**Swing-arm table lamp: product brief**

**Who and why**
- For people who read or work at a desk or side table and want the light over the page, not over the lamp's foot.
- They move the light many times a day, with one hand, and expect it to stay where they leave it.

**Volume**
- 3,000 a year.

**Reach and size**
- Overall height no more than 680 mm at the lowest setting, with at least 200 mm of height adjustment.
- The centre of the light reaches any spot from 50 to 260 mm from the lamp's upright, in front and to both sides, without moving the base.
- Base within 180 x 180 mm.
- Overall length at full stretch no more than 550 mm, cord aside.
- Mass no more than 4.5 kg.

**Handling**
- With the arm stretched out, a sideways push of 2 N or less at the light moves it.
- Once locked by hand, with no more than 1 N m, the height holds against 50 N downward.
- The light must not drop when the height is unlocked.

**Safety**
- Stands on an 8 degree slope in its worst position.
- The mains cord withstands a pull of 156 N (35 lbf) without loading its connections.
- No movement may wind up or pinch the wires.
- At least 10 mm of air between the bulb's glass and the shade.

**Must fit**
- E12 torpedo bulb, 32 mm across and 102 mm long, 40 W.
- 120 V, 60 Hz two-slot polarised outlet, with the switch in the live conductor.

**Look and surroundings**
- One dark, aged-metal look throughout.
- No wiring in sight between base and bulb.
- The bulb is hidden when seen level from the side.
- Dry rooms only.

The designer's answer:

**What the reach does to everything else**

The light has to hang 260 mm out on a base no wider than 180 mm, and that offset sets most of the loads. A steel shade with socket, bulb and fittings would come to about 0.45 kg and, with the arms and elbow, load the stem with about 1.5 N m. An aluminium shade is 0.17 kg lighter. At the 294 mm reach I settle on, the 0.28 kg that remain are 2.7 N x 0.294 m = 0.8 N m. The arms and elbow bring it to about 1.0 N m at the stem. The swivel, the stem's bearings and the base all have to carry this.

One 260 mm arm would be simplest, but its light runs on a single circle, and the brief wants every spot from 50 mm outward. So I use two level arms, each 147 mm from axis to axis. Their stops leave a dead angle of 30 degrees, which at the elbow I put where the arms fold. The light still comes in to 2 x 147 x sin 7.5° = 38 mm from the stem.

For height, I consider tilting the arms. Over a 260 mm arm, 200 mm of travel means tilting 23 degrees each way. That needs a second link to keep the shade upright and a spring to balance the moment. A telescoping stem keeps the arms level at every height, so I take that: a 13 x 1.5 mm steel tube sliding in a 19 x 1.5 mm brass one, with 227 mm of stroke.

**Keeping it on its feet**

With a steel shade, a hollow zinc base of 160 mm would leave the lamp near 2.1 kg. The overhang then puts the centre of mass 73 mm out, and the lamp tips at about 1 degree. Even a 180 mm base would stay well short of 8. Cast iron of 1.7 kg inside the 160 mm shell cures the slope, but at full height and reach an outward pull at the socket of (37 N x 0.079 m - 1.5 N m) / 0.72 m = 2 N still tips the lamp, and a hand straightening the arms can pull that much.

So the base is 178 mm over the feet, with the felt's outer edge 88 mm from the axis, the shade is aluminium, and the cast-iron weight is about 2.2 kg. It goes inside the shell, where it takes no room on the table. At 4.4 kg (43 N) the centre of mass is 1.0 / 43 = 23 mm out and roughly 120 mm up. That leaves 65 mm to the edge, or about 28 degrees. The pull that tips the lamp rises to (43 N x 0.088 m - 1.0 N m) / 0.72 m = 3.9 N.

One 1/4 IPS lamp pipe screws into a plug brazed in the outer tube. A sleeve nut under the weight draws tube, pedestal, shell and weight together. The pipe is also the cord's way up.

**Locking a tube without marking it**

A thumbscrew would need about 170 N on its tip to hold 50 N at a friction of 0.15, and it would score the finish. Instead a collar with a fine thread (M19 x 0.75) pushes a 15 degree taper over a split acetal ring. With 1 N m on the collar, thread and ring friction leave about 200 N of thrust. The taper turns this into some 450 N of squeeze, which holds about 70 N. The taper is steeper than the friction angle, so the ring lets go when the collar is turned back. Three quarters of a turn lifts the collar 0.56 mm.

The sliding part weighs about 5.6 N and would then fall. A rolled stainless strip in the guide bush at the tube's foot rubs on the outer tube with an estimated 11 N.

The outer tube is drawn with a 3 mm rib inside, and the guide bush has a keyway for it. Without that key the loosened stem could be turned round and round and wind up the cord, whatever stops the swivels have.

**Joints that wires pass through**

Hidden wiring means hollow pivots. Each swivel turns on a flanged nipple, M9 x 0.5 with a 7 mm bore, lined with a nylon bushing. Disc springs under the flange press the knuckle on a greased bronze washer:

- **Stem:** three discs give 205 N. The faces stay shut up to 205 N x 8.45 mm = 1.7 N m, against 1.0.
- **Elbow:** four thinner discs give 95 N, good for 0.8 N m against about 0.42.

At a greased friction of 0.14 the stem drags with about 0.34 N m, or 1.15 N at the light. The elbow needs about 1.1 N. On an 8 degree slope gravity turns the stem joint with 1.0 x sin 8° = 0.14 N m, so the arms stay put.

A milled tooth runs in a C-shaped groove and stops each joint at 330 degrees, so the leads never wind up.

The arms are 9.5 mm tube, too thin for the trade's 10.1 mm lamp thread, so I silver-braze them. Someone will lift the lamp by its head: 43 N x 0.294 m = 12.6 N m, about 245 MPa in the arm. Brass softened by brazing would bend there, so arms and knuckles are steel; the arms' S355 yields at 355 MPa. The stem swivel opens at 1.7 N m, so its nipple and thread carry the lift too, and their stress has still to be worked out.

**The cord**

Storing 200 mm of slack inside the stem would fold the cord to a radius of about 6 mm in the 16 mm bore. I let it slide instead, through the pipe, round a 17 mm bend and out at the back. A cord grip in the stem's foot takes the pull and travels with it. Above the grip two crimped splices lead to thin glass-braided leads, because the 6.8 mm cord won't pass the 6 mm swivel bushings.

**Shade**

The shade is 229 mm across and 109 mm high, of 0.5 mm aluminium, painted dark outside to match the rest and white inside. Its lower edge sits 1.5 mm below the bulb's foot. Three wire spokes carry it from a ring clamped on the socket up to a hoop, and the vent's edge is rolled round the hoop. The open top, 58 mm across, lets the heat out.

**Making 3,000 a year**

- **Shell, feet, pedestal:** die-cast zinc. Bosses, notches and hollows come in one shot, in return for draft and walls near 2.5 mm.
- **Weight:** sand-cast, with draft and at least 1 mm of room at the sides.
- **Knuckles, bushes, nipples, caps, hub, dish:** turned from bar, and all but the dish then milled or drilled. They need thread run-outs and deburred wire ways.
- **Shade:** spun, which needs a mandrel but no press tools. The spokes and hoop are bent wire, resistance-welded.
- **Bottom plate and carrier ring:** laser-cut flat.
- **Split ring and cord guide:** moulded, with a straight pull.

I buy the E12 holder, lamp pipe and nipple, cord grip, bushings, disc springs, shims, splices, cord switch, plug and bulb.

**Order of assembly**

Braze and weld first, then finish, with threads and fits masked. Feet go on the shell, and the column is clamped to it with the weight. Collar, split ring and top bush slide on the inner tube. The cord is led up the column and spliced before the slider goes in. Then come the swivels, the leads, the three screw caps, the socket and the shade. The cord guide and bottom plate close the base.

**Against the brief**

- Height: met, 612 mm at the lowest, with 227 mm of travel.
- Reach: met, 38 to 294 mm.
- Base: met, 178 mm square. Length: met, 497.5 mm, or 534 mm with the arm along the base's diagonal.
- Mass: about 4.4 kg by my tally; to be weighed.
- Slope: about 28 degrees calculated; to be tested.
- Push at the light: about 1.15 N calculated; to be tested.
- Lock: about 70 N calculated; to be tested. No drop: 11 N against 5.6 N; to be tested.
- Cord pull: the grip is rated for 156 N; the assembly is to be tested. Such a pull can exceed the lock, and the stem then slides down until its seat lands on the collar; the second grip, still to come, must take the pull at the back instead.
- Wires: met for winding up, by rib and stops. Pinching isn't met while the cord is eased out by hand; to be tested over the full stroke.
- Bulb clearance: met. The spokes' uprights, the nearest metal beside the bulb's widest part, are 17.7 mm away, and the shade is farther.
- Bulb, outlet and live-side switch: met. Bulb hidden from the side: met, as the shade runs from 1.5 mm below the bulb to 5.4 mm above it.
- Hidden wiring: met. One dark finish: met outside, and on the socket's ring, which I order dark because plain brass would show under the shade. The white paint there shows too; whether it may stay is a question for the buyer. The lamp has no seals, which suits dry rooms.

At full height and reach an outward pull of about 3.9 N at the socket tips the lamp. That has to be tested by hand, straightening the arms. The elbow drags with 0.16 N m, so a pull straight outward reaches 3.9 N once its lever there is down to 41 mm, over the last 12 mm of reach. Those lie beyond the brief's 260 mm, at which about 2.3 N still moves the elbow. A heavier or wider base would only shorten that stretch, as the lever falls to zero at full reach. With the light close to the stem the push rises, because the lever is short. In the stem swivel 0.1 mm of wear takes roughly a seventh of the spring force, which leaves 1.7 x 6/7 = 1.5 N m against 1.0; beyond that the nipple needs resetting. How many movements wear off that much has to be tested. When lowering the lamp, the user has to ease the cord out at the back. That takes a second hand, and cord left inside folds up under the grip. The base needs a second cord grip at the back and, between the two grips, a spring take-up. The weight leaves no room for it, so the base must also grow taller, within the brief's 4.5 kg and the 68 mm left in height; how much, what that costs against tipping, and a drag to match the spring's pull have to be worked out.

**Open points**

Not yet in the model below:
- Cord take-up, with its grip and the taller base: holds up release.

design.py (build123d, millimetres) builds the pieces and their assembly, and ends with product, the parts list, where each made piece names the folder of its shop programs. Its other words: bodies: what moves as one, the first standing still; joins: how the copies of a body hold; joints: a tree, each at 0 in the pose drawn; stops: copies that meet at the end of a range; cables: drawn only; order: each copy with the way it comes from, and how far; show: about six seconds of the product at work; yearly: how many are made in a year; spec: the ratings, loads, sizes and flows of such a product. Part 1 of 2:

FILE: design.py
"""Swing-arm table lamp with a telescoping stem: E12, 120 V, 40 W."""
from math import atan2, degrees, hypot, radians, tan

from build123d import *


EDGE = 0.3  # broken edges of turned pieces
DRAFT = 2  # castings
THROUGH = 30  # length of a cut that runs out of a small piece

# Base
BASE_W = 178  # over the feet
FOOT_W, FOOT_H, FOOT_TAPER = 26, 12.5, 6
FOOT_POCKET, FOOT_PIN = 8.4, 3  # cored pockets leave a rim and a cross for the felt
PAD_W, PAD_T, PAD_R = 24.5, 1, 1
SLAB_W, SLAB_H, DECK_W, SHELL_H = 160, 4, 138, 14
SKIRT_W, SKIRT_H = 155, 6
WALL, ROOM_W, ROOM_EAVE, CEILING_W = 2.5, 150.5, 5, 136  # inside of the shell
BOSS_AT, BOSS_D = 70, 6.4  # foot screws
M3, M3_CORE, M3_CLEAR, M3_THREAD, M3_DEPTH = 3, 2.5, 3.4, 6.5, 8
KEY_W, KEY_H = 30.4, 1.5  # square boss under the pedestal
WEIGHT_W, WEIGHT_H, WEIGHT_TOP, NOTCH_AT = 143, 17.5, 132, 62
WELL_D, WELL_H, CHANNEL_W, CHANNEL_H, POCKET_DRAFT = 52, 12.5, 15, 7, 6  # room for the nut and the cord guide
PLATE_W, PLATE_T, PLATE_SCREW_AT = 149, 1.5, 65.5
M4, M4_CORE, M4_CLEAR, M4_THREAD, M4_DEPTH = 4, 3.3, 4.5, 8.2, 9.5
CHUTE_W, CHUTE_WALL, SWEEP_R, SWEEP = 12, 1.2, 17, 45  # the cord slides round this bend and out at the back as the stem goes down
ARCH_FROM, ARCH_TO, ARCH_T, EAR_W = 72, 81, 1, 18  # the guide's mouth, in a notch of the skirt
PIPE_D, PIPE_PITCH, PIPE_CORE, PIPE_BORE, PIPE_CLEAR, PIPE_L = 13.4, 1.411, 12, 9.5, 14.5, 88.9  # 1/4 IPS lamp pipe (1/4-18 NPSM, straight)
NUT_AF, NUT_H, NUT_D, NUT_L, NUT_THREAD, NUT_BELL = 22, 3, 16, 26, 16, 3  # sleeve nut with a bell mouth
NUT_CLEAR, LOCK_WASHER_T = 17, 1.2
BUSHING_L, BUSHING_BORE, BUSHING_LIP = 6, 8, 0.6

# Pedestal
POST_W, POST_H, PLINTH_W, PLINTH_H, FLARE_H = 28, 80, 37, 2.5, 11
CAPITAL_W, CAPITAL_H, NECK_H = 32, 4.5, 1.5
CORE_MOUTH, CORE_W, CORE_TOP, RECESS_D, RECESS_H = 31, 23.6, 22, 19.2, 4

# Stem
OUTER_D, INNER_D, EXPOSED = 19, 13, 174
OUTER_L, INNER_L, TUBE_WALL = 313, 276, 1.5
OUTER_BORE, INNER_BORE = OUTER_D - 2 * TUBE_WALL, INNER_D - 2 * TUBE_WALL
RIB_W, RIB_H, KEYWAY_W, KEYWAY_FLOOR = 3, 1, 3.2, 6.8  # a rib drawn inside the outer tube keeps the stem from turning
END_BORE, END_FIT, FLANGE_T = 16.2, 16.1, 1.5  # the outer tube's bored ends, and what sits in them
RAMP_D, RAMP_L = 15.4, 1.5  # lead-in that closes the friction sleeve from the bored mouth into the drawn bore
PLUG_H, PLUG_FLANGE, PLUG_FLATS = 15, 2.5, 16.5  # the flats key the column to the pedestal
BUSH_L, BUSH_FLANGE, BUSH_BORE, BUSH_TAIL, FORK_L = 40, 17.6, 13.2, 8, 7  # its forked tail straddles the rib
GUIDE_D, GUIDE_H, GUIDE_BORE, GUIDE_WAIST, GUIDE_LAND = 15.7, 14, 7.5, 14.6, 2.8
GUIDE_THREAD, GUIDE_PITCH, GUIDE_L, GUIDE_TAP, GUIDE_NECK, NECK_W = 11, 1, 13, 14.5, 9.6, 2
DRAG_D, DRAG_FREE, DRAG_T, DRAG_H, DRAG_ARC = 16.2, 16.8, 0.5, 8, 310  # friction sleeve: about 11 N, more than the stem and lamp weigh
RELIEF_D, RELIEF_L, RELIEF_THREAD, RELIEF_TAP = 13, 12, 7, 9  # cord grip in the stem's foot
COLLAR_D, COLLAR_H = 23, 25
COLLAR_PITCH, COLLAR_CORE, TUBE_THREAD, LAP = 0.75, 18.2, 14.4, 15  # M19 x 0.75
SKIRT_BORE, THREAD_FROM, THREAD_TO, CONE_FROM, LIP_T, LIP_BORE = 19.3, 2, 16.5, 18, 1.5, 13.4
RING_D, RING_H, RING_SLIT, RING_GRIP, TAPER = 17.5, 5, 1.5, 0.08, 15  # the taper is steeper than the friction angle
TAB_W, TAB_H, NOTCH_W, NOTCH_H = 2.6, 1, 3.6, 1.2  # keep the ring from turning with the collar
UNLOCK = 270  # turn of the collar that frees the stem

# Swivels and arms
KNUCKLE_D, KNUCKLE_H, HEAD_H, HUB_H, SEAM = 18.5, 20, 22, 21, 0.5
ARM_D, REACH, LOWER_ANGLE, UPPER_ANGLE = 9.5, 147, 144, 245
ARM_BORE, ARM_HOLE, ARM_END = 7.5, 9.6, 6.1  # the tube ends just outside the knuckle's chamber
FACE_D, CUP_D, FACE_IN, FRICTION_T, FRICTION_BORE = 16.9, 17.1, 0.5, 0.5, 9.2  # greased bearing face and the cup round it
LEDGE_Z, CHAMBER_D = 3.3, 12.1
CAP_D, CAP_SEAT, CAP_T, CAP_L, CAP_SLOT = 14.5, 14.7, 0.8, 3.5, 1.2  # slotted screw cap, flush
CAP_THREAD, CAP_PITCH, CAP_TAP, CAP_BORE, CAP_NECK, CAP_NECK_W = 13, 0.5, 4.3, 5.1, 12.2, 1.1  # M13 x 0.5
PIVOT_D, PIVOT_PITCH, PIVOT_BORE, NIPPLE_BORE = 9, 0.5, 9.1, 7  # M9 x 0.5
NIPPLE_L, NIPPLE_THREAD, NIPPLE_FLANGE, NIPPLE_T, SLOT_W, SLOT_H = 12, 8.5, 11.9, 1.2, 1.8, 0.6
LINER_L, LINER_BORE = 14.5, 6  # nylon bushing over the nipple's head, through it and past its tip
SHIM_D, SHIM_T, SPRING_D, SPRING_CONE, STACK_H = 12, 0.3, 11.9, 0.25, 1.4  # disc springs in series on a hard shim, drawn as fitted
STEM_DISCS, STEM_DISC_T = 3, 0.4  # 205 N over 0.55 of travel: shut up to 1.7 N m, against 1.0 at full reach
ELBOW_DISCS, ELBOW_DISC_T = 4, 0.3  # 95 N over 0.8 of travel: shut up to 0.8 N m, against 0.42
TOOTH_W, TOOTH_L, TOOTH_H, TOOTH_CLEAR = 1.8, 2.4, 1.5, 2.6  # stop tooth, milled from the solid
STOP_R, GROOVE_W, GROOVE_H, SWING, BACK = 6.2, 2.2, 1.2, 330, 90  # the stem's stop lies at the back
SEAT_T, SEAT_EDGE, SEAT_D, SEAT_L, SEAT_BORE, SEAT_DEPTH = 2, 1, 10.9, 6, 11, 7  # the seat stands 1.5 below its knuckle
HEAD_FLOOR = 7

# Socket and shade
DISH_D, DISH_T, DISH_R, SLEEVE_D = 38, 5, 1, 30
DISH_RECESS, DISH_FLOOR, DISH_HOLE, SLEEVE_WALL, SLEEVE_L = 30.2, 3.5, 13.75, 1, 29
SPIGOT_D, SPIGOT_H, HUB_THREAD, HUB_FLOOR = 13.6, 4.6, 10.6, 5.5
IPS_D, IPS_PITCH, IPS_CORE, IPS_L = 10.1, 0.941, 9.2, 19  # 1/8 IPS (1/8-27 NPSM, straight)
SOCKET_D, SOCKET_H, SOCKET_PITCH, SOCKET_LIP = 21, 42, 2, 4  # three-piece holder: cap, interior and shell
HICKEY_D, HICKEY_PITCH, HICKEY_L, SHELL_FROM, TERMINAL_Z, MOUTH_D = 18, 1, 9, 10, 16, 15
E12_D, E12_PITCH, E12_L, BULB_D, BULB_L = 12, 2.54, 15, 32, 102  # E12 candelabra cap
SHADE_D, SHADE_TOP, SHADE_H, SHADE_RISE, BEAD_R = 229, 76, 109, 25, 1.8
SHADE_T, BEAD_END = 0.5, 75
HOOP_R, HOOP_ARC = 31, 359  # top ring of the wire frame; the vent's edge is rolled round it
CARRIER_BORE, CARRIER_T, LUG_W, LUG_R = 21.4, 2, 7, 25  # no wider than the sleeve, but for three lugs
SPOKES, WIRE_D, WIRE_R, SPOKE_FROM, SPOKE_LAP = 3, 3, 5, 15.5, 8  # a spoke's top lies along the hoop

# 18/2 SPT-2 cord, 2 m long but drawn short, spliced in the inner tube to two glass-braided 18 AWG leads
CORE_D, LEAD_D, SPLICE_D, SPLICE_L, SPLICE_STEP = 3.4, 2.3, 4.4, 20, 30
SWITCH_L, SWITCH_W, SWITCH_H, SWITCH_Y, ROCK = 50, 18, 11, 121, 14
MAINS_L, MAINS_W, MAINS_H, MAINS_Y = 28, 23, 16, 165

# Levels above the table, and what follows from the sizes
FOOT_AT = (BASE_W - FOOT_W) / 2
Z_SHELL = PAD_T + FOOT_H
Z_WEIGHT = Z_SHELL + SHELL_H - WALL - WEIGHT_H
Z_WELL = Z_WEIGHT + WELL_H
Z_NUT = Z_WELL - LOCK_WASHER_T - NUT_H
Z_CORD = Z_WEIGHT + CHUTE_WALL + CORE_D / 2
Z_POST = Z_SHELL + SHELL_H
Z_PLUG = Z_POST + POST_H - RECESS_H
Z_PIPE = Z_PLUG + PLUG_H - PIPE_L
Z_MOUTH = Z_PLUG + PLUG_FLANGE + OUTER_L
Z_COLLAR = Z_MOUTH - LAP
Z_SEAT = Z_COLLAR + COLLAR_H + EXPOSED
Z_INNER = Z_SEAT - INNER_L
Z_KNUCKLE = Z_SEAT + SEAT_T - FACE_IN
Z_HEAD = Z_KNUCKLE + KNUCKLE_H + SEAM
Z_LOWER, Z_UPPER = Z_KNUCKLE + KNUCKLE_H / 2, Z_HEAD + HEAD_H / 2
Z_DISH = Z_UPPER + HUB_H / 2
Z_SLEEVE = Z_DISH + DISH_FLOOR
Z_SOCKET = Z_DISH + SPIGOT_H
Z_CARRIER = Z_SLEEVE + SLEEVE_L
Z_SHADE = Z_DISH + DISH_T + SHADE_RISE
DOWN = EXPOSED - COLLAR_PITCH * UNLOCK / 360
UP = Z_MOUTH + FLANGE_T - BUSH_L - Z_INNER
MOUTH_DEPTH = BUSH_L - FLANGE_T - FORK_L
STACK_Z = LEDGE_Z + SHIM_T
CUP_H = FACE_IN + FRICTION_T
GROOVE_ARC = SWING + degrees((TOOTH_L - GROOVE_W) / STOP_R)
ARM_L = REACH - 2 * ARM_END
SLOPE = degrees(atan2(SHADE_H - 2 * BEAD_R, (SHADE_D - SHADE_TOP) / 2))
SPOKE_Z = Z_CARRIER + CARRIER_T + WIRE_D / 2
Z_HOOP = Z_SHADE + SHADE_H - SHADE_T - WIRE_D / 2
SPOKE_R, SPOKE_H = hypot(HOOP_R + WIRE_D, WIRE_R + SPOKE_LAP / 2), Z_HOOP - SPOKE_Z
LAP_ANGLE = 90 + degrees(atan2(WIRE_R + SPOKE_LAP / 2, HOOP_R + WIRE_D))
STANDING = (Align.CENTER, Align.CENTER, Align.MIN)


def disc(d, z0, z1, mode=Mode.ADD):
    with Locations((0, 0, z0)):
        Cylinder(d / 2, z1 - z0, align=STANDING, mode=mode)


def bore(d, z0, z1):
    disc(d, z0, z1, Mode.SUBTRACT)


def arm_seat(z):
    """Drilled from +x: the arm's socket, whose point it seats on, and the cord's way on to the axis."""
    with Locations(Location((ARM_END, 0, z), (0, 90, 0))):
        Cylinder(ARM_HOLE / 2, THROUGH, align=STANDING, mode=Mode.SUBTRACT)
        CounterSinkHole(ARM_BORE / 2, ARM_HOLE / 2, ARM_END, 118)


def cap_seat(top):
    bore(CAP_SEAT, top - CAP_T, top)
    bore(CAP_THREAD, top - CAP_TAP, top)
    bore(CAP_THREAD - CAP_PITCH, top - CAP_BORE, top)


def rims(part, *places):
    """The circular edges at the given (diameter, height) places."""
    return [e for e in part.edges().filter_by(GeomType.CIRCLE) for d, z in places
            if abs(2 * e.radius - d) + abs(e.arc_center.Z - z) < 1e-3]


def squares(*levels, radius=0.8):
    """A square body through (width, height) levels, with round corners."""
    with BuildPart() as body:
        for w, z in levels:
            with BuildSketch(Plane.XY.offset(z)):
                RectangleRounded(w, w, radius)
        loft(ruled=True)
    return body.part


def drafted(w, h, angle=DRAFT):
    return w - 2 * h * tan(radians(angle))


def cone_d(z):
    """The lock's taper, z above the collar's lower end."""
    return drafted(RING_D, z - LAP - FLANGE_T, TAPER)


def make_ring(d, hole, h):
    with BuildPart() as ring:
        disc(d, 0, h)
        bore(hole, 0, h)
    return ring.part


def shell_room():
    """The shell's hollow, round the four screw bosses."""
    with BuildPart() as room:
        add(squares((ROOM_W, -SKIRT_H), (drafted(ROOM_W, SKIRT_H + ROOM_EAVE), ROOM_EAVE), (CEILING_W, SHELL_H - WALL), radius=1.5))
        with BuildSketch():
            with GridLocations(2 * BOSS_AT, 2 * BOSS_AT, 2, 2):
                Circle(BOSS_D / 2)
        extrude(amount=SHELL_H, taper=-DRAFT, mode=Mode.SUBTRACT)
    return room.part


def make_base_shell(tapped=True):
    with BuildPart() as shell:
        add(squares((SLAB_W, 0), (drafted(SLAB_W, SLAB_H), SLAB_H), (DECK_W, SHELL_H), radius=1))
        fillet(shell.edges().group_by(Axis.Z)[2] + shell.edges().group_by(Axis.Z)[-1], 0.8)
        add(squares((drafted(SKIRT_W, SKIRT_H), -SKIRT_H), (SKIRT_W, 0)))
        add(squares((KEY_W, SHELL_H), (drafted(KEY_W, KEY_H), SHELL_H + KEY_H), radius=2))
        roots = ((0, SKIRT_W), (SHELL_H, KEY_W))
        fillet([e for e in shell.edges() for z, w in roots if abs(e.center().Z - z) + abs(max(abs(e.center().X), abs(e.center().Y)) - w / 2) < 0.01], EDGE)
        add(shell_room(), mode=Mode.SUBTRACT)
        with GridLocations(2 * FOOT_AT, 2 * FOOT_AT, 2, 2):  # notches that key the feet
            notch = FOOT_W + 0.4
            add(squares((notch, -FOOT_H), (drafted(notch, FOOT_H, FOOT_TAPER), 0)), mode=Mode.SUBTRACT)
        with BuildSketch(Plane.XY.offset(SHELL_H - WALL)):
            Circle(NUT_CLEAR / 2 + 0.2)
        extrude(amount=WALL + KEY_H, taper=DRAFT, mode=Mode.SUBTRACT)
        with BuildSketch():  # notch for the cord guide
            with Locations((0, SKIRT_W / 2)):
                Rectangle(CHUTE_W + 0.3, 2 * SKIRT_H)
        extrude(amount=-SKIRT_H, taper=-DRAFT, mode=Mode.SUBTRACT)
        if tapped:
            with GridLocations(2 * BOSS_AT, 2 * BOSS_AT, 2, 2):
                bore(M3_CORE, 0, M3_DEPTH)
                bore(M3, 0, M3_THREAD)
    return shell.part


def make_foot():
    with BuildPart() as foot:
        add(squares((FOOT_W, 0), (drafted(FOOT_W, FOOT_H, FOOT_TAPER), FOOT_H), radius=1))
        fillet(foot.edges().group_by(Axis.Z)[-1], 0.6)
        pitch, h = 2 * (FOOT_AT - BOSS_AT), FOOT_H - WALL
        with GridLocations(pitch, pitch, 2, 2):
            add(squares((FOOT_POCKET, 0), (drafted(FOOT_POCKET, h), h)), mode=Mode.SUBTRACT)
        Cone(FOOT_PIN / 2, drafted(FOOT_PIN, h) / 2, h, align=STANDING, mode=Mode.SUBTRACT)
        fillet(foot.edges().filter_by_position(Axis.Z, h - 0.1, h + 0.1), 0.4)
        with Locations((BOSS_AT - FOOT_AT, BOSS_AT - FOOT_AT)):
            bore(M3_CLEAR, h, FOOT_H)
    return foot.part


def make_felt_pad():
    with BuildPart() as pad:
        with BuildSketch():
            RectangleRounded(PAD_W, PAD_W, PAD_R)
        extrude(amount=PAD_T)
    return pad.part


def notched_square(w):
    """A square whose corners clear the feet."""
    with BuildSketch() as plan:
        Rectangle(w, 2 * NOTCH_AT)
        Rectangle(2 * NOTCH_AT, w)
        fillet(plan.vertices(), 3)
    return plan.sketch


def make_weight(drilled=True):
    """Widest at the floor of the nut's well, where the flask parts."""
    with BuildPart() as weight:
        with BuildSketch(Plane.XY.offset(WELL_H)) as parting:
            add(notched_square(WEIGHT_W))
        extrude(amount=-WELL_H, taper=DRAFT)
        extrude(parting.sketch, WEIGHT_H - WELL_H, taper=DRAFT)
        add(squares((WEIGHT_W, 0), (WEIGHT_W, WELL_H), (WEIGHT_TOP, WEIGHT_H)), mode=Mode.INTERSECT)
        with BuildSketch():
            Circle(WELL_D / 2)
        extrude(amount=WELL_H, taper=POCKET_DRAFT, mode=Mode.SUBTRACT)
        fillet(rims(weight, (drafted(WELL_D, WELL_H, POCKET_DRAFT), WELL_H)), 3)
        with BuildSketch(Plane.XZ) as channel:
            Trapezoid(CHANNEL_W, CHANNEL_H, 90 - POCKET_DRAFT, align=(Align.CENTER, Align.MIN))
            fillet(channel.vertices().group_by(Axis.Y)[-1], 2)
        extrude(amount=-WEIGHT_W, mode=Mode.SUBTRACT)
        if drilled:
            bore(NUT_CLEAR, 0, WEIGHT_H)
            with GridLocations(2 * PLATE_SCREW_AT, 0, 2, 1):
                bore(M4_CORE, 0, M4_DEPTH)
                bore(M4, 0, M4_THREAD)
    return weight.part


def make_bottom_plate():
    with BuildPart() as plate:
        with BuildSketch():
            add(notched_square(PLATE_W))
            with GridLocations(2 * PLATE_SCREW_AT, 0, 2, 1):
                Circle(M4_CLEAR / 2, mode=Mode.SUBTRACT)
        extrude(amount=PLATE_T)
    return plate.part


def chute_room():
    """The cord's way under the guide's arch."""
    with BuildPart() as room:
        with BuildSketch(Plane.XZ.offset(-ARCH_FROM)) as section:
            Trapezoid(CHUTE_W - 2 * CHUTE_WALL - 0.4, Z_SHELL - Z_WEIGHT - ARCH_T, 89, align=(Align.CENTER, Align.MIN))
            fillet(section.vertices().group_by(Axis.Y)[-1], 1)
        extrude(amount=ARCH_FROM - ARCH_TO)
    return room.part


def make_cord_guide():
    """A trough that curves up under the nut. Its arch lines the skirt's notch, with an ear on each side of the skirt."""
    h, foot = Z_SHELL - Z_WEIGHT, (Align.CENTER, Align.MIN)
    with BuildPart() as guide:
        with BuildSketch(Plane.XZ.offset(-SWEEP_R)) as trough:
            Trapezoid(CHUTE_W, h, 89, align=foot)
            with Locations((0, CHUTE_WALL)):
                Trapezoid(CHUTE_W - 2 * CHUTE_WALL - 0.4, h, 91, align=foot, mode=Mode.SUBTRACT)
            fillet(trough.vertices().group_by(Axis.Y)[1], 0.6)
        extrude(amount=SWEEP_R - ARCH_FROM - CHUTE_WALL)
        revolve(trough.sketch, Axis((0, SWEEP_R, Z_CORD - Z_WEIGHT + SWEEP_R), (-1, 0, 0)), SWEEP)
        split(bisect_by=Plane.XY.offset(Z_NUT - Z_WEIGHT - 0.2), keep=Keep.BOTTOM)
        with BuildSketch():
            with Locations((0, ARCH_FROM)):
                Rectangle(CHUTE_W, ARCH_TO - ARCH_FROM, align=foot)
            with Locations((0, ROOM_W / 2 - 0.3 - CHUTE_WALL), (0, SKIRT_W / 2 + 0.3 + CHUTE_WALL)):
                Rectangle(EAR_W, 2 * CHUTE_WALL)
        extrude(amount=h, taper=1)
        add(chute_room(), mode=Mode.SUBTRACT)
    return guide.part


def pedestal_core():
    with BuildPart() as core:
        floor = POST_H - RECESS_H - WALL
        add(squares((CORE_MOUTH, 0), (drafted(CORE_MOUTH, KEY_H), KEY_H), (CORE_W, FLARE_H - 1), (CORE_TOP, floor), radius=1.5))
        fillet(core.edges().group_by(Axis.Z)[-1], 1.2)
        disc(PIPE_CLEAR, floor, floor + WALL)
    return core.part


def make_base_nut():
    with BuildPart() as nut:
        with BuildSketch():
            RegularPolygon(NUT_AF / 2, 6, major_radius=False)
        extrude(amount=NUT_H)
        disc(NUT_D, 0, NUT_L)
        chamfer(rims(nut, (NUT_D, NUT_L)), EDGE)
        bore(PIPE_CORE, 0, NUT_L)
        bore(PIPE_D, NUT_L - NUT_THREAD, NUT_L)
        fillet(rims(nut, (PIPE_CORE, 0)), NUT_BELL)
    return nut.part


def plug_recess():
    with BuildPart() as recess:
        disc(RECESS_D, POST_H - RECESS_H, POST_H)
        Box(PLUG_FLATS + 0.3, THROUGH, POST_H, align=STANDING, mode=Mode.INTERSECT)
        fillet(recess.edges().group_by(Axis.Z)[0], EDGE)
        disc(RECESS_D, POST_H - RECESS_H + PLUG_FLANGE - 0.2, POST_H)
    return recess.part


def make_pedestal():
    """Its diagonals lie along x and y, as the die parts."""
    neck = POST_H - CAPITAL_H - NECK_H
    with BuildPart() as post:
        with Locations(Rot(0, 0, 45)):
            add(squares((PLINTH_W, 0), (PLINTH_W, PLINTH_H), (POST_W, FLARE_H), (POST_W, neck),
                        (CAPITAL_W, POST_H - CAPITAL_H), (CAPITAL_W, POST_H)))
            fillet([e for z in (FLARE_H, neck) for e in post.edges().filter_by_position(Axis.Z, z - 0.1, z + 0.1)], 0.6)
            add([pedestal_core(), plug_recess()], mode=Mode.SUBTRACT)
    return post.part

def make_tube_plug():
    with BuildPart() as plug:
        disc(OUTER_D, 0, PLUG_FLANGE)
        disc(END_FIT, 0, PLUG_H)
        chamfer(rims(plug, (END_FIT, PLUG_H), (OUTER_D, 0)), EDGE)
        Box(PLUG_FLATS, THROUGH, PLUG_H, align=STANDING, mode=Mode.INTERSECT)
        bore(PIPE_D, 0, PLUG_H)
    return plug.part


def make_outer_tube():
    with BuildPart() as tube:
        with BuildSketch():
            Circle(OUTER_D / 2)
            Circle(OUTER_BORE / 2, mode=Mode.SUBTRACT)
            with Locations((OUTER_BORE / 2, 0)):
                Rectangle(2 * RIB_H, RIB_W)
        extrude(amount=OUTER_L)
        chamfer(rims(tube, (OUTER_D, OUTER_L)), 2 * EDGE)
        bore(END_BORE, 0, PLUG_H)
        bore(END_BORE, OUTER_L - MOUTH_DEPTH, OUTER_L)
        with Locations((0, 0, OUTER_L - MOUTH_DEPTH - RAMP_L)):
            Cone(RAMP_D / 2, END_BORE / 2, RAMP_L, align=STANDING, mode=Mode.SUBTRACT)
    return tube.part

def make_top_bush():
    """A dry slip fit: the collar and its ring keep it in the tube."""
    with BuildPart() as bush:
        disc(GUIDE_D, 0, BUSH_TAIL)
        disc(END_FIT, BUSH_TAIL, BUSH_L)
        disc(BUSH_FLANGE, BUSH_L - FLANGE_T, BUSH_L)
        bore(BUSH_BORE, 0, BUSH_L)
        chamfer(rims(bush, (GUIDE_D, 0)), EDGE)
        with BuildSketch(Plane.YZ):
            SlotCenterToCenter(2 * BUSH_TAIL, KEYWAY_W, rotation=90)
        extrude(amount=THROUGH, mode=Mode.SUBTRACT)
        with Locations((-BUSH_FLANGE / 2, 0, BUSH_L)):
            Box(BUSH_FLANGE, NOTCH_W, 2 * NOTCH_H, mode=Mode.SUBTRACT)
    return bush.part


def make_split_ring():
    """Drawn a little into the tube and the collar's taper, which squeeze it."""
    with BuildPart() as ring:
        with BuildSketch(Plane.YZ) as tab:
            Rectangle(TAB_W, 2 * TAB_H)
            Rectangle(NOTCH_W, TAB_H, align=(Align.CENTER, Align.MIN))
            fillet([v for v in tab.vertices() if abs(abs(v.X) - TAB_W / 2) + abs(v.Y) < 0.01], 0.4)
        extrude(amount=-RING_D / 2)
        disc(RING_D, -TAB_H, 0, Mode.INTERSECT)
        Cone((RING_D + RING_GRIP) / 2, drafted(RING_D + RING_GRIP, RING_H, TAPER) / 2, RING_H, align=STANDING)
        bore(INNER_D - RING_GRIP, -TAB_H, RING_H)
        Box(RING_D, RING_SLIT, RING_H, align=(Align.MIN, Align.CENTER, Align.MIN), mode=Mode.SUBTRACT)
    return ring.part


def make_collar():
    with BuildPart() as collar:
        disc(COLLAR_D, 0, COLLAR_H)
        bore(SKIRT_BORE, 0, THREAD_FROM)
        bore(OUTER_D, THREAD_FROM, THREAD_TO)
        bore(COLLAR_CORE, THREAD_TO, CONE_FROM)
        with Locations((0, 0, CONE_FROM)):
            lip = COLLAR_H - LIP_T
            Cone(cone_d(CONE_FROM) / 2, cone_d(lip) / 2, lip - CONE_FROM, align=STANDING, mode=Mode.SUBTRACT)
        bore(LIP_BORE, 0, COLLAR_H)
        chamfer(rims(collar, (COLLAR_D, 0), (COLLAR_D, COLLAR_H)), EDGE)
    return collar.part


def make_inner_tube():
    with BuildPart() as tube:
        add(make_ring(INNER_D, INNER_BORE, INNER_L))
        bore(GUIDE_THREAD, 0, GUIDE_TAP)
        bore(SEAT_BORE, INNER_L - SEAT_DEPTH, INNER_L)
    return tube.part


def make_guide_bush():
    with BuildPart() as bush:
        disc(GUIDE_D, -GUIDE_H, 0)
        disc(GUIDE_NECK, 0, NECK_W)
        disc(GUIDE_THREAD, NECK_W, GUIDE_L)
        bore(GUIDE_BORE, -GUIDE_H, GUIDE_L)
        bore(IPS_CORE, -GUIDE_H, RELIEF_TAP + 2 - GUIDE_H)
        bore(IPS_D, -GUIDE_H, RELIEF_TAP - GUIDE_H)
        chamfer(rims(bush, (GUIDE_D, -GUIDE_H), (GUIDE_D, 0), (GUIDE_BORE, GUIDE_L)), EDGE)
        chamfer(rims(bush, (GUIDE_THREAD, GUIDE_L)), 2 * EDGE)
        with Locations((0, 0, GUIDE_LAND - GUIDE_H)):
            add(make_ring(OUTER_D, GUIDE_WAIST, GUIDE_H - 2 * GUIDE_LAND), mode=Mode.SUBTRACT)
        with Locations((KEYWAY_FLOOR, 0)):
            Box(THROUGH, KEYWAY_W, GUIDE_H, align=(Align.MIN, Align.CENTER, Align.MAX), mode=Mode.SUBTRACT)
    return bush.part


def make_friction_sleeve():
    """Spring strip, open at the rib. Drawn a little into the outer tube, which closes it from its free size."""
    with BuildPart() as sleeve:
        with BuildSketch(Plane.XZ):
            with Locations(((DRAG_D - DRAG_T) / 2, 0)):
                Rectangle(DRAG_T, DRAG_H)
        revolve(axis=Axis.Z, revolution_arc=DRAG_ARC)
    return sleeve.part


def stop_tooth():
    with BuildPart() as tooth:
        with BuildSketch():
            with Locations((STOP_R, 0)):
                SlotOverall(TOOTH_L, TOOTH_W, rotation=90)
        extrude(amount=TOOTH_H)
    return tooth.part


def make_swivel_seat():
    with BuildPart() as seat:
        disc(FACE_D, 0, SEAT_T)
        disc(SEAT_D, -SEAT_L, 0)
        bore(PIVOT_D, -SEAT_L, SEAT_T)
        chamfer(rims(seat, (SEAT_D, -SEAT_L)), EDGE)
        chamfer(rims(seat, (FACE_D, 0)), SEAT_EDGE)
        with Locations((0, 0, SEAT_T)):
            add(stop_tooth())
    return seat.part


def make_knuckle():
    with BuildPart() as knuckle:
        disc(KNUCKLE_D, 0, KNUCKLE_H)
        chamfer(rims(knuckle, (KNUCKLE_D, 0), (KNUCKLE_D, KNUCKLE_H)), EDGE)
        bore(CUP_D, 0, CUP_H)
        bore(PIVOT_BORE, CUP_H, LEDGE_Z)
        bore(CHAMBER_D, LEDGE_Z, KNUCKLE_H)
        cap_seat(KNUCKLE_H)
        with BuildSketch(Plane.XY.offset(CUP_H)):  # the stop tooth's groove
            SlotArc(CenterArc((0, 0), STOP_R, 180 - GROOVE_ARC / 2, GROOVE_ARC, mode=Mode.PRIVATE), GROOVE_W)
        extrude(amount=GROOVE_H, dir=(0, 0, 1), mode=Mode.SUBTRACT)
        arm_seat(KNUCKLE_H / 2)
    return knuckle.part


def make_elbow_head():
    with BuildPart() as head:
        face = -SEAM - FACE_IN
        disc(KNUCKLE_D, 0, HEAD_H)
        disc(FACE_D, face, 0)
        chamfer(rims(head, (KNUCKLE_D, 0), (KNUCKLE_D, HEAD_H)), EDGE)
        bore(PIVOT_D, face, HEAD_FLOOR)
        bore(CHAMBER_D, HEAD_FLOOR, HEAD_H)
        cap_seat(HEAD_H)
        with Locations((0, 0, face - TOOTH_H)):
            add(stop_tooth())
        arm_seat(HEAD_H / 2)
    return head.part


def make_pivot_nipple():
    with BuildPart() as nipple:
        disc(NIPPLE_FLANGE, 0, NIPPLE_T)
        disc(PIVOT_D, -NIPPLE_L, 0)
        bore(NIPPLE_BORE, -NIPPLE_L, NIPPLE_T)
        chamfer(rims(nipple, (PIVOT_D, -NIPPLE_L), (NIPPLE_BORE, -NIPPLE_L), (NIPPLE_BORE, NIPPLE_T), (NIPPLE_FLANGE, NIPPLE_T)), EDGE)
        with Locations((0, 0, NIPPLE_T)):
            Box(THROUGH, SLOT_W, 2 * SLOT_H, mode=Mode.SUBTRACT)
    return nipple.part


def make_friction_washer():
    with BuildPart() as washer:
        add(make_ring(FACE_D, FRICTION_BORE, FRICTION_T))
        with BuildSketch():
            SlotCenterPoint((STOP_R / 2, 0), (STOP_R, 0), TOOTH_CLEAR)
        extrude(amount=FRICTION_T, mode=Mode.SUBTRACT)
    return washer.part


def make_cap():
    with BuildPart() as cap:
        disc(CAP_D, -CAP_T, 0)
        disc(CAP_NECK, -CAP_L, 0)
        disc(CAP_THREAD, -CAP_L, -CAP_T - CAP_NECK_W)
        chamfer(rims(cap, (CAP_THREAD, -CAP_L)), EDGE)
        Box(THROUGH, CAP_SLOT, 2 * SLOT_H, mode=Mode.SUBTRACT)
    return cap.part


def make_arm():
    return make_ring(ARM_D, ARM_BORE, ARM_L)


def make_hub():
    with BuildPart() as hub:
        top = HUB_H + SPIGOT_H
        disc(KNUCKLE_D, 0, HUB_H)
        disc(SPIGOT_D, HUB_H, top)
        chamfer(rims(hub, (KNUCKLE_D, 0), (KNUCKLE_D, HUB_H), (SPIGOT_D, top)), EDGE)
        bore(IPS_CORE, HUB_FLOOR, top)
        bore(IPS_D, top - HUB_THREAD, top)
        arm_seat(HUB_H / 2)
    return hub.part


def make_dish():
    with BuildPart() as dish:
        disc(DISH_D, 0, DISH_T)
        fillet(rims(dish, (DISH_D, 0), (DISH_D, DISH_T)), DISH_R)
        bore(DISH_RECESS, DISH_FLOOR, DISH_T)
        bore(DISH_HOLE, 0, DISH_T)
    return dish.part


def make_sleeve():
    return make_ring(SLEEVE_D, SLEEVE_D - 2 * SLEEVE_WALL, SLEEVE_L)


def shade_line(inset=0, hole=None):
    """The shade's outside from the rolled vent to the turned-in rim, or a line inset from it. With a hole, the vent is still flat."""
    with BuildLine() as line:
        r, curl = BEAD_R - inset, WIRE_D / 2 + SHADE_T - inset
        if not hole:
            JernArc((HOOP_R, SHADE_H - inset - 2 * curl), (-1, 0), curl, -180)
        top = Line((hole / 2 if hole else HOOP_R, SHADE_H - inset), (SHADE_TOP / 2 - BEAD_R, SHADE_H - inset))
        knee = JernArc(top @ 1, top % 1, r, -SLOPE)
        cone = PolarLine(knee @ 1, hypot(SHADE_H - 2 * BEAD_R, (SHADE_D - SHADE_TOP) / 2), -SLOPE)
        JernArc(cone @ 1, cone % 1, r, SLOPE - 90 - BEAD_END)
    return line.wire()


def make_shade(hole=None):
    outside, inside = shade_line(0, hole), shade_line(SHADE_T, hole)
    with BuildPart() as shade:
        with BuildSketch(Plane.XZ):
            with BuildLine():
                add([outside, inside])
                Line(outside @ 0, inside @ 0)
                Line(outside @ 1, inside @ 1)
            make_face()
        revolve(axis=Axis.Z)
    return shade.part


def make_vent_hoop():
    with BuildPart() as hoop:
        with BuildSketch(Plane.XZ):
            with Locations((HOOP_R, 0)):
                Circle(WIRE_D / 2)
        revolve(axis=Axis.Z, revolution_arc=HOOP_ARC)
    return hoop.part


def make_carrier_ring():
    with BuildPart() as carrier:
        with BuildSketch() as plan:
            Circle(SLEEVE_D / 2)
            with PolarLocations(LUG_R / 2, SPOKES):
                RectangleRounded(LUG_R, LUG_W, 2)
            fillet([v for v in plan.vertices() if abs(hypot(v.X, v.Y) - SLEEVE_D / 2) < 0.01], 2)
            Circle(CARRIER_BORE / 2, mode=Mode.SUBTRACT)
        extrude(amount=CARRIER_T)
    return carrier.part


def make_spoke():
    with BuildPart() as spoke:
        with BuildLine():
            top = Vector(SPOKE_R, 0, SPOKE_H)
            FilletPolyline((SPOKE_FROM, 0, 0), (SPOKE_R, 0, 0), top, top + heading(LAP_ANGLE) * (WIRE_R + SPOKE_LAP), radius=WIRE_R)
        with BuildSketch(Plane.YZ.offset(SPOKE_FROM)):
            Circle(WIRE_D / 2)
        sweep()
    return spoke.part


# Bought parts
def make_disc_spring(t, count):
    """As fitted; its outer rim lies on z = 0."""
    with BuildPart() as spring:
        with BuildSketch(Plane.XZ):
            h = STACK_H / count
            Polygon((SPRING_D / 2, 0), (SPRING_D / 2, t), (PIVOT_BORE / 2, h), (PIVOT_BORE / 2, h - t), align=None)
        revolve(axis=Axis.Z)
    return spring.part


def make_screw(d, length, head_d, head_h):
    with BuildPart() as screw:
        disc(head_d, 0, head_h)
        fillet(rims(screw, (head_d, head_h)), head_h / 2)
        disc(d, -length, 0)
        with PolarLocations(0, 2, angular_range=180):
            with Locations((0, 0, head_h)):
                Box(d, d / 5, head_h, mode=Mode.SUBTRACT)
    return screw.part


def make_bushing(seat, way, length):
    """Its two barbs are drawn a little into the bore that they bite."""
    with BuildPart() as bushing:
        disc(seat + 2, -BUSHING_LIP, 0)
        disc(seat - 0.1, 0, length)
        with Locations((0, 0, length / 3), (0, 0, 2 * length / 3)):
            Cone(seat / 2 + 0.2, seat / 2 - 0.05, 1.5, align=STANDING)
        bore(way, -BUSHING_LIP, length)
        fillet(rims(bushing, (way, -BUSHING_LIP)), BUSHING_LIP)
        fillet(rims(bushing, (way, length)), EDGE)
    return bushing.part


def make_strain_relief():
    """Its cap nut closes a collet on the flat cord; drawn shut, as one."""
    with BuildPart() as relief:
        disc(IPS_D, 0, RELIEF_THREAD)
        disc(RELIEF_D, -RELIEF_L, 0)
        fillet(rims(relief, (RELIEF_D, -RELIEF_L)), 2)
        with BuildSketch():
            SlotCenterToCenter(CORE_D, CORE_D)
        extrude(amount=RELIEF_L, both=True, mode=Mode.SUBTRACT)
    return relief.part


def make_splice():
    with BuildPart() as splice:
        disc(SPLICE_D, 0, SPLICE_L)
    return splice.part


def make_socket_cap():
    with BuildPart() as cap:
        disc(HICKEY_D, 0, TERMINAL_Z)
        bore(IPS_D, 0, HICKEY_L)
        bore(MOUTH_D, HICKEY_L, TERMINAL_Z)
    return cap.part


def make_socket():
    """The interior: it is wired in the open, and stands still on the cap while the shell is screwed down."""
    with BuildPart() as socket:
        disc(HICKEY_D - 1.2, TERMINAL_Z, SOCKET_H - SOCKET_LIP)
        disc(MOUTH_D - 0.2, TERMINAL_Z, SOCKET_H)
        bore(E12_D, SOCKET_H - E12_L, SOCKET_H)
    return socket.part


def make_socket_shell():
    with BuildPart() as shell:
        disc(SOCKET_D, SHELL_FROM, SOCKET_H)
        bore(HICKEY_D, SHELL_FROM, TERMINAL_Z + 2)
        bore(HICKEY_D - HICKEY_PITCH, SHELL_FROM, SOCKET_H - SOCKET_LIP)
        bore(MOUTH_D, SHELL_FROM, SOCKET_H)
    return shell.part


def make_bulb():
    with BuildPart() as bulb:
        with BuildSketch(Plane.XZ):
            with BuildLine():
                cap = Polyline((0, BULB_L), (0, 0), (E12_D / 2, 0), (E12_D / 2, E12_L + 3))
                Spline(cap @ 1, (BULB_D / 2, BULB_L / 2), (5, BULB_L - 6), (0, BULB_L), tangents=[(0.5, 1), (0, 1), (-0.5, 1), (-1, 0)])
            make_face()
        revolve(axis=Axis.Z)
    return bulb.part


def make_switch():
    with BuildPart() as switch:
        Box(SWITCH_L, SWITCH_W, SWITCH_H, align=STANDING)
        fillet(switch.edges(), 2)
        with Locations((0, 0, SWITCH_H)):
            Box(17, 9.4, 8, mode=Mode.SUBTRACT)
        with Locations((0, -CORE_D / 2, CORE_D)):  # the neutral passes uncut
            Cylinder(CORE_D / 2, SWITCH_L, rotation=(0, 90, 0), mode=Mode.SUBTRACT)
    return switch.part


def make_rocker():
    with BuildPart() as rocker:
        Box(15, 9, 4)
        fillet(rocker.edges().filter_by(Axis.Y), 1)
    return rocker.part


def make_mains_plug():
    """NEMA 1-15P: blades 12.7 apart, the neutral one wider."""
    with BuildPart() as plug:
        Box(MAINS_W, MAINS_L, MAINS_H, align=(Align.CENTER, Align.MIN, Align.MIN))
        fillet(plug.edges(), 2)
        for side, width in ((1, 6.35), (-1, 7.9)):
            with Locations((side * 12.7 / 2, MAINS_L, MAINS_H / 2)):
                Box(1.5, 16, width, align=(Align.CENTER, Align.MIN, Align.CENTER))
    return plug.part


def heading(angle):
    return Vector(1, 0).rotate(Axis.Z, angle)


def level(z, at=(0, 0, 0), turn=0):
    return Location(Vector(at) + (0, 0, z), (0, 0, turn))


def stack(count):
    """Places of disc springs in series in a knuckle: every other one is turned over."""
    return [level(STACK_Z + (k + k % 2) * STACK_H / count) * Rot(180 * (k % 2), 0, 0) for k in range(count)]


SPLICES = [Vector(side * (SPLICE_D / 2 + 0.1), 0, Z_INNER + SPLICE_STEP * k) for side, k in ((1, 1), (-1, 2))]
STEM = Vector()
ELBOW = heading(LOWER_ANGLE) * REACH
LAMP = ELBOW + heading(UPPER_ANGLE) * REACH

if __name__ == "__main__":
    over, along = Rot(180, 0, 0), Rot(0, 90, 0)
    corners = [Rot(0, 0, 90 * k) for k in range(4)]
    knuckles = [level(Z_KNUCKLE, STEM, LOWER_ANGLE), level(Z_KNUCKLE + KNUCKLE_H, ELBOW, LOWER_ANGLE + 180) * over]
    faces = [level(Z_KNUCKLE + FACE_IN, STEM, BACK), level(Z_HEAD - SEAM - FACE_IN, ELBOW, UPPER_ANGLE) * over]
    caps = [k * level(KNUCKLE_H) for k in knuckles] + [level(Z_HEAD + HEAD_H, ELBOW)]
    arms = [level(Z_LOWER, STEM, LOWER_ANGLE), level(Z_UPPER, ELBOW, UPPER_ANGLE)]
    assembly = Compound(children=[
        level(Z_SHELL) * make_base_shell(),  # Base shell-1
        *[c * Pos(FOOT_AT, FOOT_AT, PAD_T) * make_foot() for c in corners],  # Foot
        *[c * Pos(BOSS_AT, BOSS_AT, Z_SHELL - WALL) * over * make_screw(M3, 8, 5.6, 2.4) for c in corners],  # Foot screw
        *[c * Pos(FOOT_AT, FOOT_AT) * make_felt_pad() for c in corners],  # Felt pad
        level(Z_WEIGHT) * make_weight(),  # Weight-1
        level(Z_WEIGHT - PLATE_T) * make_bottom_plate(),  # Bottom plate-1
        *[c * Pos(PLATE_SCREW_AT, 0, Z_WEIGHT - PLATE_T) * over * make_screw(M4, 8, 8, 3.1) for c in corners[::2]],  # Plate screw
        level(Z_WEIGHT) * make_cord_guide(),  # Cord guide-1
        level(Z_PIPE) * make_ring(PIPE_D, PIPE_BORE, PIPE_L),  # Base pipe-1
        *[end * make_bushing(PIPE_BORE, BUSHING_BORE, BUSHING_L) for end in (level(Z_PIPE), level(Z_PIPE + PIPE_L) * over)],  # Cord bushing
        level(Z_NUT) * make_base_nut(),  # Base nut-1
        level(Z_NUT + NUT_H) * make_ring(26, 17, LOCK_WASHER_T),  # Lock washer-1
        level(Z_POST, turn=45) * make_pedestal(),  # Pedestal-1
        level(Z_PLUG, turn=BACK) * make_tube_plug(),  # Tube plug-1
        level(Z_PLUG + PLUG_FLANGE, turn=BACK) * make_outer_tube(),  # Outer tube-1
        level(Z_MOUTH + FLANGE_T - BUSH_L, turn=BACK) * make_top_bush(),  # Top bush-1

        level(Z_MOUTH + FLANGE_T, turn=BACK) * make_split_ring(),  # Split ring-1
        level(Z_COLLAR) * make_collar(),  # Collar-1
        level(Z_INNER) * make_inner_tube(),  # Inner tube-1
        level(Z_INNER, turn=BACK) * make_guide_bush(),  # Guide bush-1
        level(Z_INNER - GUIDE_H / 2, turn=BACK + 180 - DRAG_ARC / 2) * make_friction_sleeve(),  # Friction sleeve-1
        level(Z_INNER - GUIDE_H) * make_strain_relief(),  # Strain relief-1
        *[Pos(at) * make_splice() for at in SPLICES],  # Splice
        level(Z_SEAT, turn=BACK) * make_swivel_seat(),  # Swivel seat-1
        *[f * make_friction_washer() for f in faces],  # Friction washer
        *[k * make_knuckle() for k in knuckles],  # Knuckle
        *[k * level(LEDGE_Z) * make_ring(SHIM_D, PIVOT_BORE, SHIM_T) for k in knuckles],  # Shim

        *[knuckles[0] * at * make_disc_spring(STEM_DISC_T, STEM_DISCS) for at in stack(STEM_DISCS)],  # Stem spring
        *[knuckles[1] * at * make_disc_spring(ELBOW_DISC_T, ELBOW_DISCS) for at in stack(ELBOW_DISCS)],  # Elbow spring
        *[k * level(STACK_Z + STACK_H) * make_pivot_nipple() for k in knuckles],  # Pivot nipple
        *[k * level(STACK_Z + STACK_H + NIPPLE_T) * over * make_bushing(NIPPLE_BORE, LINER_BORE, LINER_L) for k in knuckles],  # Swivel bushing
        *[a * Pos(ARM_END, 0) * along * make_arm() for a in arms],  # Arm
        level(Z_HEAD, ELBOW, UPPER_ANGLE) * make_elbow_head(),  # Elbow head-1
        *[c * make_cap() for c in caps],  # Cap
        level(Z_DISH - HUB_H, LAMP, UPPER_ANGLE + 180) * make_hub(),  # Hub-1
        level(Z_DISH + SPIGOT_H - HUB_THREAD + 0.5, LAMP) * make_ring(IPS_D, 7.3, IPS_L),  # Socket nipple-1
        level(Z_DISH, LAMP) * make_dish(),  # Dish-1
        level(Z_SOCKET, LAMP) * make_socket_cap(),  # Socket cap-1
        level(Z_SOCKET, LAMP) * make_socket(),  # Socket-1
        level(Z_SOCKET, LAMP) * make_socket_shell(),  # Socket shell-1
        level(Z_SLEEVE, LAMP) * make_sleeve(),  # Sleeve-1
        level(Z_CARRIER, LAMP, BACK) * make_carrier_ring(),  # Carrier ring-1
        *[level(SPOKE_Z, LAMP, BACK + 360 / SPOKES * k) * make_spoke() for k in range(SPOKES)],  # Spoke
        level(Z_SHADE, LAMP) * make_shade(),  # Shade-1
        level(Z_HOOP, LAMP) * make_vent_hoop(),  # Vent hoop-1
        level(Z_CARRIER + CARRIER_T, LAMP) * make_ring(28, SOCKET_D, 6),  # Shade ring-1
        level(Z_SOCKET + SOCKET_H - E12_L, LAMP) * make_bulb(),  # Bulb-1
        Pos(0, SWITCH_Y) * make_switch(),  # Cord switch-1
        Pos(0, SWITCH_Y, SWITCH_H) * Rot(0, -ROCK, 0) * make_rocker(),  # Switch rocker-1
        Pos(0, MAINS_Y) * make_mains_plug(),  # Mains plug-1
    ])

X, Y, Z = Vector(1, 0, 0), Vector(0, 1, 0), Vector(0, 0, 1)
LOWER, UPPER = heading(LOWER_ANGLE), heading(UPPER_ANGLE)
LIVE, NEUTRAL = 1, -1


def lying(body, at, way):
    """A level point on the middle line of two cores: body, place, direction and the live core's side."""
    return body, Vector(at), way, Z.cross(way)


def rising(body, at, side):
    return body, Vector(at), Z, side


TO_SWITCH = [lying("frame", at, way) for at, way in (
    ((0, MAINS_Y, MAINS_H / 2), -Y), ((-20, 149, CORE_D / 2), -X), ((-45, 135, CORE_D / 2), -Y), ((-SWITCH_L / 2, SWITCH_Y, CORE_D), X))]
TO_STEM = [
    *[lying("frame", at, way) for at, way in (((SWITCH_L / 2, SWITCH_Y, CORE_D), X), ((50, 111, CORE_D / 2), -Y), ((20, 101, CORE_D), -X))],
    *[lying("frame", (0, y, Z_CORD), -Y) for y in (ARCH_TO, ARCH_FROM, SWEEP_R)],
    *[rising("frame", Z * z, X) for z in (Z_CORD + SWEEP_R, Z_PLUG + PLUG_H)],
    *[rising("stem", Z * z, X) for z in (Z_INNER - GUIDE_H - RELIEF_L, Z_INNER + GUIDE_L)]]
TO_SOCKET = [
    rising("stem", Z * (Z_INNER + 4 * SPLICE_STEP), X), rising("stem", Z * (Z_SEAT - SEAT_L), Z.cross(LOWER)),
    rising("lower arm", Z * (Z_LOWER - 5), Z.cross(LOWER)),
    *[lying("lower arm", LOWER * run + Z * Z_LOWER, LOWER) for run in (ARM_END, REACH - ARM_END)],
    rising("lower arm", ELBOW + Z * (Z_LOWER + 5), Z.cross(LOWER)), rising("upper arm", ELBOW + Z * (Z_UPPER - 5), Z.cross(UPPER)),
    *[lying("upper arm", ELBOW + UPPER * run + Z * Z_UPPER, UPPER) for run in (ARM_END, REACH - ARM_END)],
    *[rising("upper arm", LAMP + Z * z, Z.cross(UPPER)) for z in (Z_UPPER + 5, Z_SOCKET + TERMINAL_Z)]]


def core(route, k, d):
    return [[body, at + side * k * d / 2, way] for body, at, way, side in route]


def cord(name, route, k, *splice):
    return {"name": name, "d": CORE_D, "finish": "black plastic", "through": core(route, k, CORE_D) + [["stem", at, Z] for at in splice]}


def lead(name, k, splice, finish):
    return {"name": name, "d": LEAD_D, "finish": finish, "through": [["stem", splice + Z * SPLICE_L, Z]] + core(TO_SOCKET, k, LEAD_D)}


def made(name, material, finish, **more):
    return {name: {"folder": name.lower().replace(" ", "_"), "material": material, "finish": finish, **more}}


def bought(name, what, material, finish, **more):
    return {name: {"bought": what, "material": material, "finish": finish, **more}}


def thread(male, d, pitch, z0, z1):
    return {"male": male, "d": d, "pitch": pitch, "from": [0, 0, z0], "to": [0, 0, z1]}


def put(way, travel, *copies):
    return {"put": list(copies), "from": way, "travel": travel}


def each(name, count):
    return [f"{name}-{k + 1}" for k in range(count)]


def swivel(name, on, moves, at, past_stop, k):
    return {"name": name, "type": "hinge", "on": on, "moves": moves, "at": at + Z * Z_LOWER, "axis": Z,
            "range": [180 - past_stop - SWING / 2, 180 - past_stop + SWING / 2], "holds_by": [f"Friction washer-{k}", f"Knuckle-{k}"]}


def disc_spring(t):
    return f"disc spring {SPRING_D} x {PIVOT_BORE} x {t}, free height {t + SPRING_CONE:.2f}"


AGED, BAR, TUBE = "#4d4940 metal", "brass C360", "brass C260"
STEEL, STEEL_TUBE = "free-cutting steel 11SMnPb30", "structural steel S355"  # brazing would leave brass too soft for arms and swivels
ALLOY, BRONZE, STRIP = "alloy steel 42CrMo4", "phosphor bronze", "stainless spring steel 301"
SWITCH = "inline cord switch for SPT-2 cord, single pole, 120 V 3 A"
STEM_SPRINGS, ELBOW_SPRINGS = each("Stem spring", STEM_DISCS), each("Elbow spring", ELBOW_DISCS)
JOINTS = [
    {"name": "lock", "type": "screw", "on": "frame", "moves": "collar", "at": Z * Z_COLLAR, "axis": Z, "pitch": COLLAR_PITCH,
     "range": [0, LAP / COLLAR_PITCH * 360], "comes_out": True, "holds_by": ["Collar-1", "Split ring-1"]},  # off its thread it stays on the inner tube
    {"name": "height", "type": "slide", "on": "frame", "moves": "stem", "at": Z * Z_MOUTH, "axis": Z, "range": [-DOWN, UP],
     "after": {"lock": UNLOCK}, "holds_by": ["Split ring-1", "Inner tube-1"]},
    swivel("swing", "stem", "lower arm", STEM, LOWER_ANGLE - BACK, 1),
    swivel("elbow", "lower arm", "upper arm", ELBOW, UPPER_ANGLE - LOWER_ANGLE + 180, 2),
    {"name": "switch", "type": "hinge", "on": "frame", "moves": "rocker", "at": [0, SWITCH_Y, SWITCH_H], "axis": Y, "range": [0, 2 * ROCK]},
]

product = {
    "name": "Swing-arm table lamp",
    "yearly": 3000,
    "pieces": {
        **made("Base shell", "zinc", AGED),
        **made("Foot", "zinc", AGED),
        **made("Pedestal", "zinc", AGED),
        **made("Felt pad", "felt", "black felt"),
        **made("Weight", "cast iron", "black paint"),
        **made("Bottom plate", "mild steel S235", "black paint"),
        **made("Cord guide", "PA6", "black plastic"),
        **made("Base nut", STEEL, "zinc steel", threads=[thread(False, PIPE_D, PIPE_PITCH, NUT_L - NUT_THREAD, NUT_L)]),
        **made("Tube plug", BAR, "brass", threads=[thread(False, PIPE_D, PIPE_PITCH, 0, PLUG_H)]),
        **made("Outer tube", TUBE, AGED, threads=[thread(True, OUTER_D, COLLAR_PITCH, OUTER_L - TUBE_THREAD, OUTER_L)]),
        **made("Top bush", BAR, "brass"),
        **made("Split ring", "acetal (POM)", "black plastic", flexible=True),
        **made("Collar", BAR, AGED, threads=[thread(False, OUTER_D, COLLAR_PITCH, THREAD_FROM, THREAD_TO)]),
        **made("Inner tube", STEEL_TUBE, AGED, threads=[thread(False, GUIDE_THREAD, GUIDE_PITCH, 0, GUIDE_TAP)]),
        **made("Guide bush", BAR, "brass", threads=[
            thread(True, GUIDE_THREAD, GUIDE_PITCH, NECK_W, GUIDE_L), thread(False, IPS_D, IPS_PITCH, -GUIDE_H, RELIEF_TAP - GUIDE_H)]),
        **made("Friction sleeve", STRIP, "steel", flexible=True),
        **made("Swivel seat", STEEL, AGED, threads=[thread(False, PIVOT_D, PIVOT_PITCH, -SEAT_L, SEAT_T)]),
        **made("Knuckle", STEEL, AGED, threads=[thread(False, CAP_THREAD, CAP_PITCH, KNUCKLE_H - CAP_TAP, KNUCKLE_H - CAP_T)]),
        **made("Elbow head", STEEL, AGED, threads=[
            thread(False, PIVOT_D, PIVOT_PITCH, -SEAM - FACE_IN, HEAD_FLOOR), thread(False, CAP_THREAD, CAP_PITCH, HEAD_H - CAP_TAP, HEAD_H - CAP_T)]),
        **made("Pivot nipple", ALLOY, "zinc steel", threads=[thread(True, PIVOT_D, PIVOT_PITCH, -NIPPLE_L, NIPPLE_THREAD - NIPPLE_L)]),
        **made("Friction washer", BRONZE, "bronze"),  # runs in lithium grease, as do the shim and the springs
        **made("Cap", BAR, AGED, threads=[thread(True, CAP_THREAD, CAP_PITCH, -CAP_L, -CAP_T - CAP_NECK_W)]),
        **made("Arm", STEEL_TUBE, AGED),
        **made("Hub", BAR, AGED, threads=[thread(False, IPS_D, IPS_PITCH, HUB_H + SPIGOT_H - HUB_THREAD, HUB_H + SPIGOT_H)]),
        **made("Dish", BAR, AGED),
        **made("Sleeve", TUBE, AGED),
        **made("Carrier ring", "steel DC01", AGED),
        **made("Spoke", "mild steel S235", AGED),
        **made("Vent hoop", "mild steel S235", AGED),
        **made("Shade", "aluminium EN AW-1050A", AGED, inside="white paint", set=True),
        "Foot screw": {"bought": "ISO7045 M3x8"},
        "Plate screw": {"bought": "ISO7045 M4x8"},
        **bought("Base pipe", "lamp pipe 1/4 IPS x 3 1/2 in", "steel", "zinc steel", threads=[thread(True, PIPE_D, PIPE_PITCH, 0, PIPE_L)]),
        **bought("Cord bushing", "barbed push-in cord bushing for a 3/8 in bore", "PA6", "black plastic", flexible=True),
        **bought("Swivel bushing", "long barbed push-in cord bushing for a 7 mm bore", "PA6", "black plastic", flexible=True),
        **bought("Lock washer", "toothed lock washer DIN 6797 M16", "steel", "zinc steel"),
        **bought("Shim", "hardened shim washer 9 x 12 x 0.3", "spring steel", "steel"),
        # A spring maker's parts, to order
        **bought("Stem spring", disc_spring(STEM_DISC_T), "spring steel", "steel"),
        **bought("Elbow spring", disc_spring(ELBOW_DISC_T), "spring steel", "steel"),
        **bought("Socket nipple", "lamp nipple 1/8 IPS x 3/4 in", "steel", "zinc steel", threads=[thread(True, IPS_D, IPS_PITCH, 0, IPS_L)]),
        **bought("Socket cap", "1/8 IPS cap of the three-piece holder", "bakelite", "black plastic", threads=[
            thread(False, IPS_D, IPS_PITCH, 0, HICKEY_L), thread(True, HICKEY_D, HICKEY_PITCH, SHELL_FROM - 2, TERMINAL_Z)]),
        **bought("Socket", "E12 lamp holder 120 V 75 W, keyless interior with two terminals", "bakelite", "black plastic", grams=10, threads=[
            thread(False, E12_D, E12_PITCH, SOCKET_H - E12_L, SOCKET_H)]),
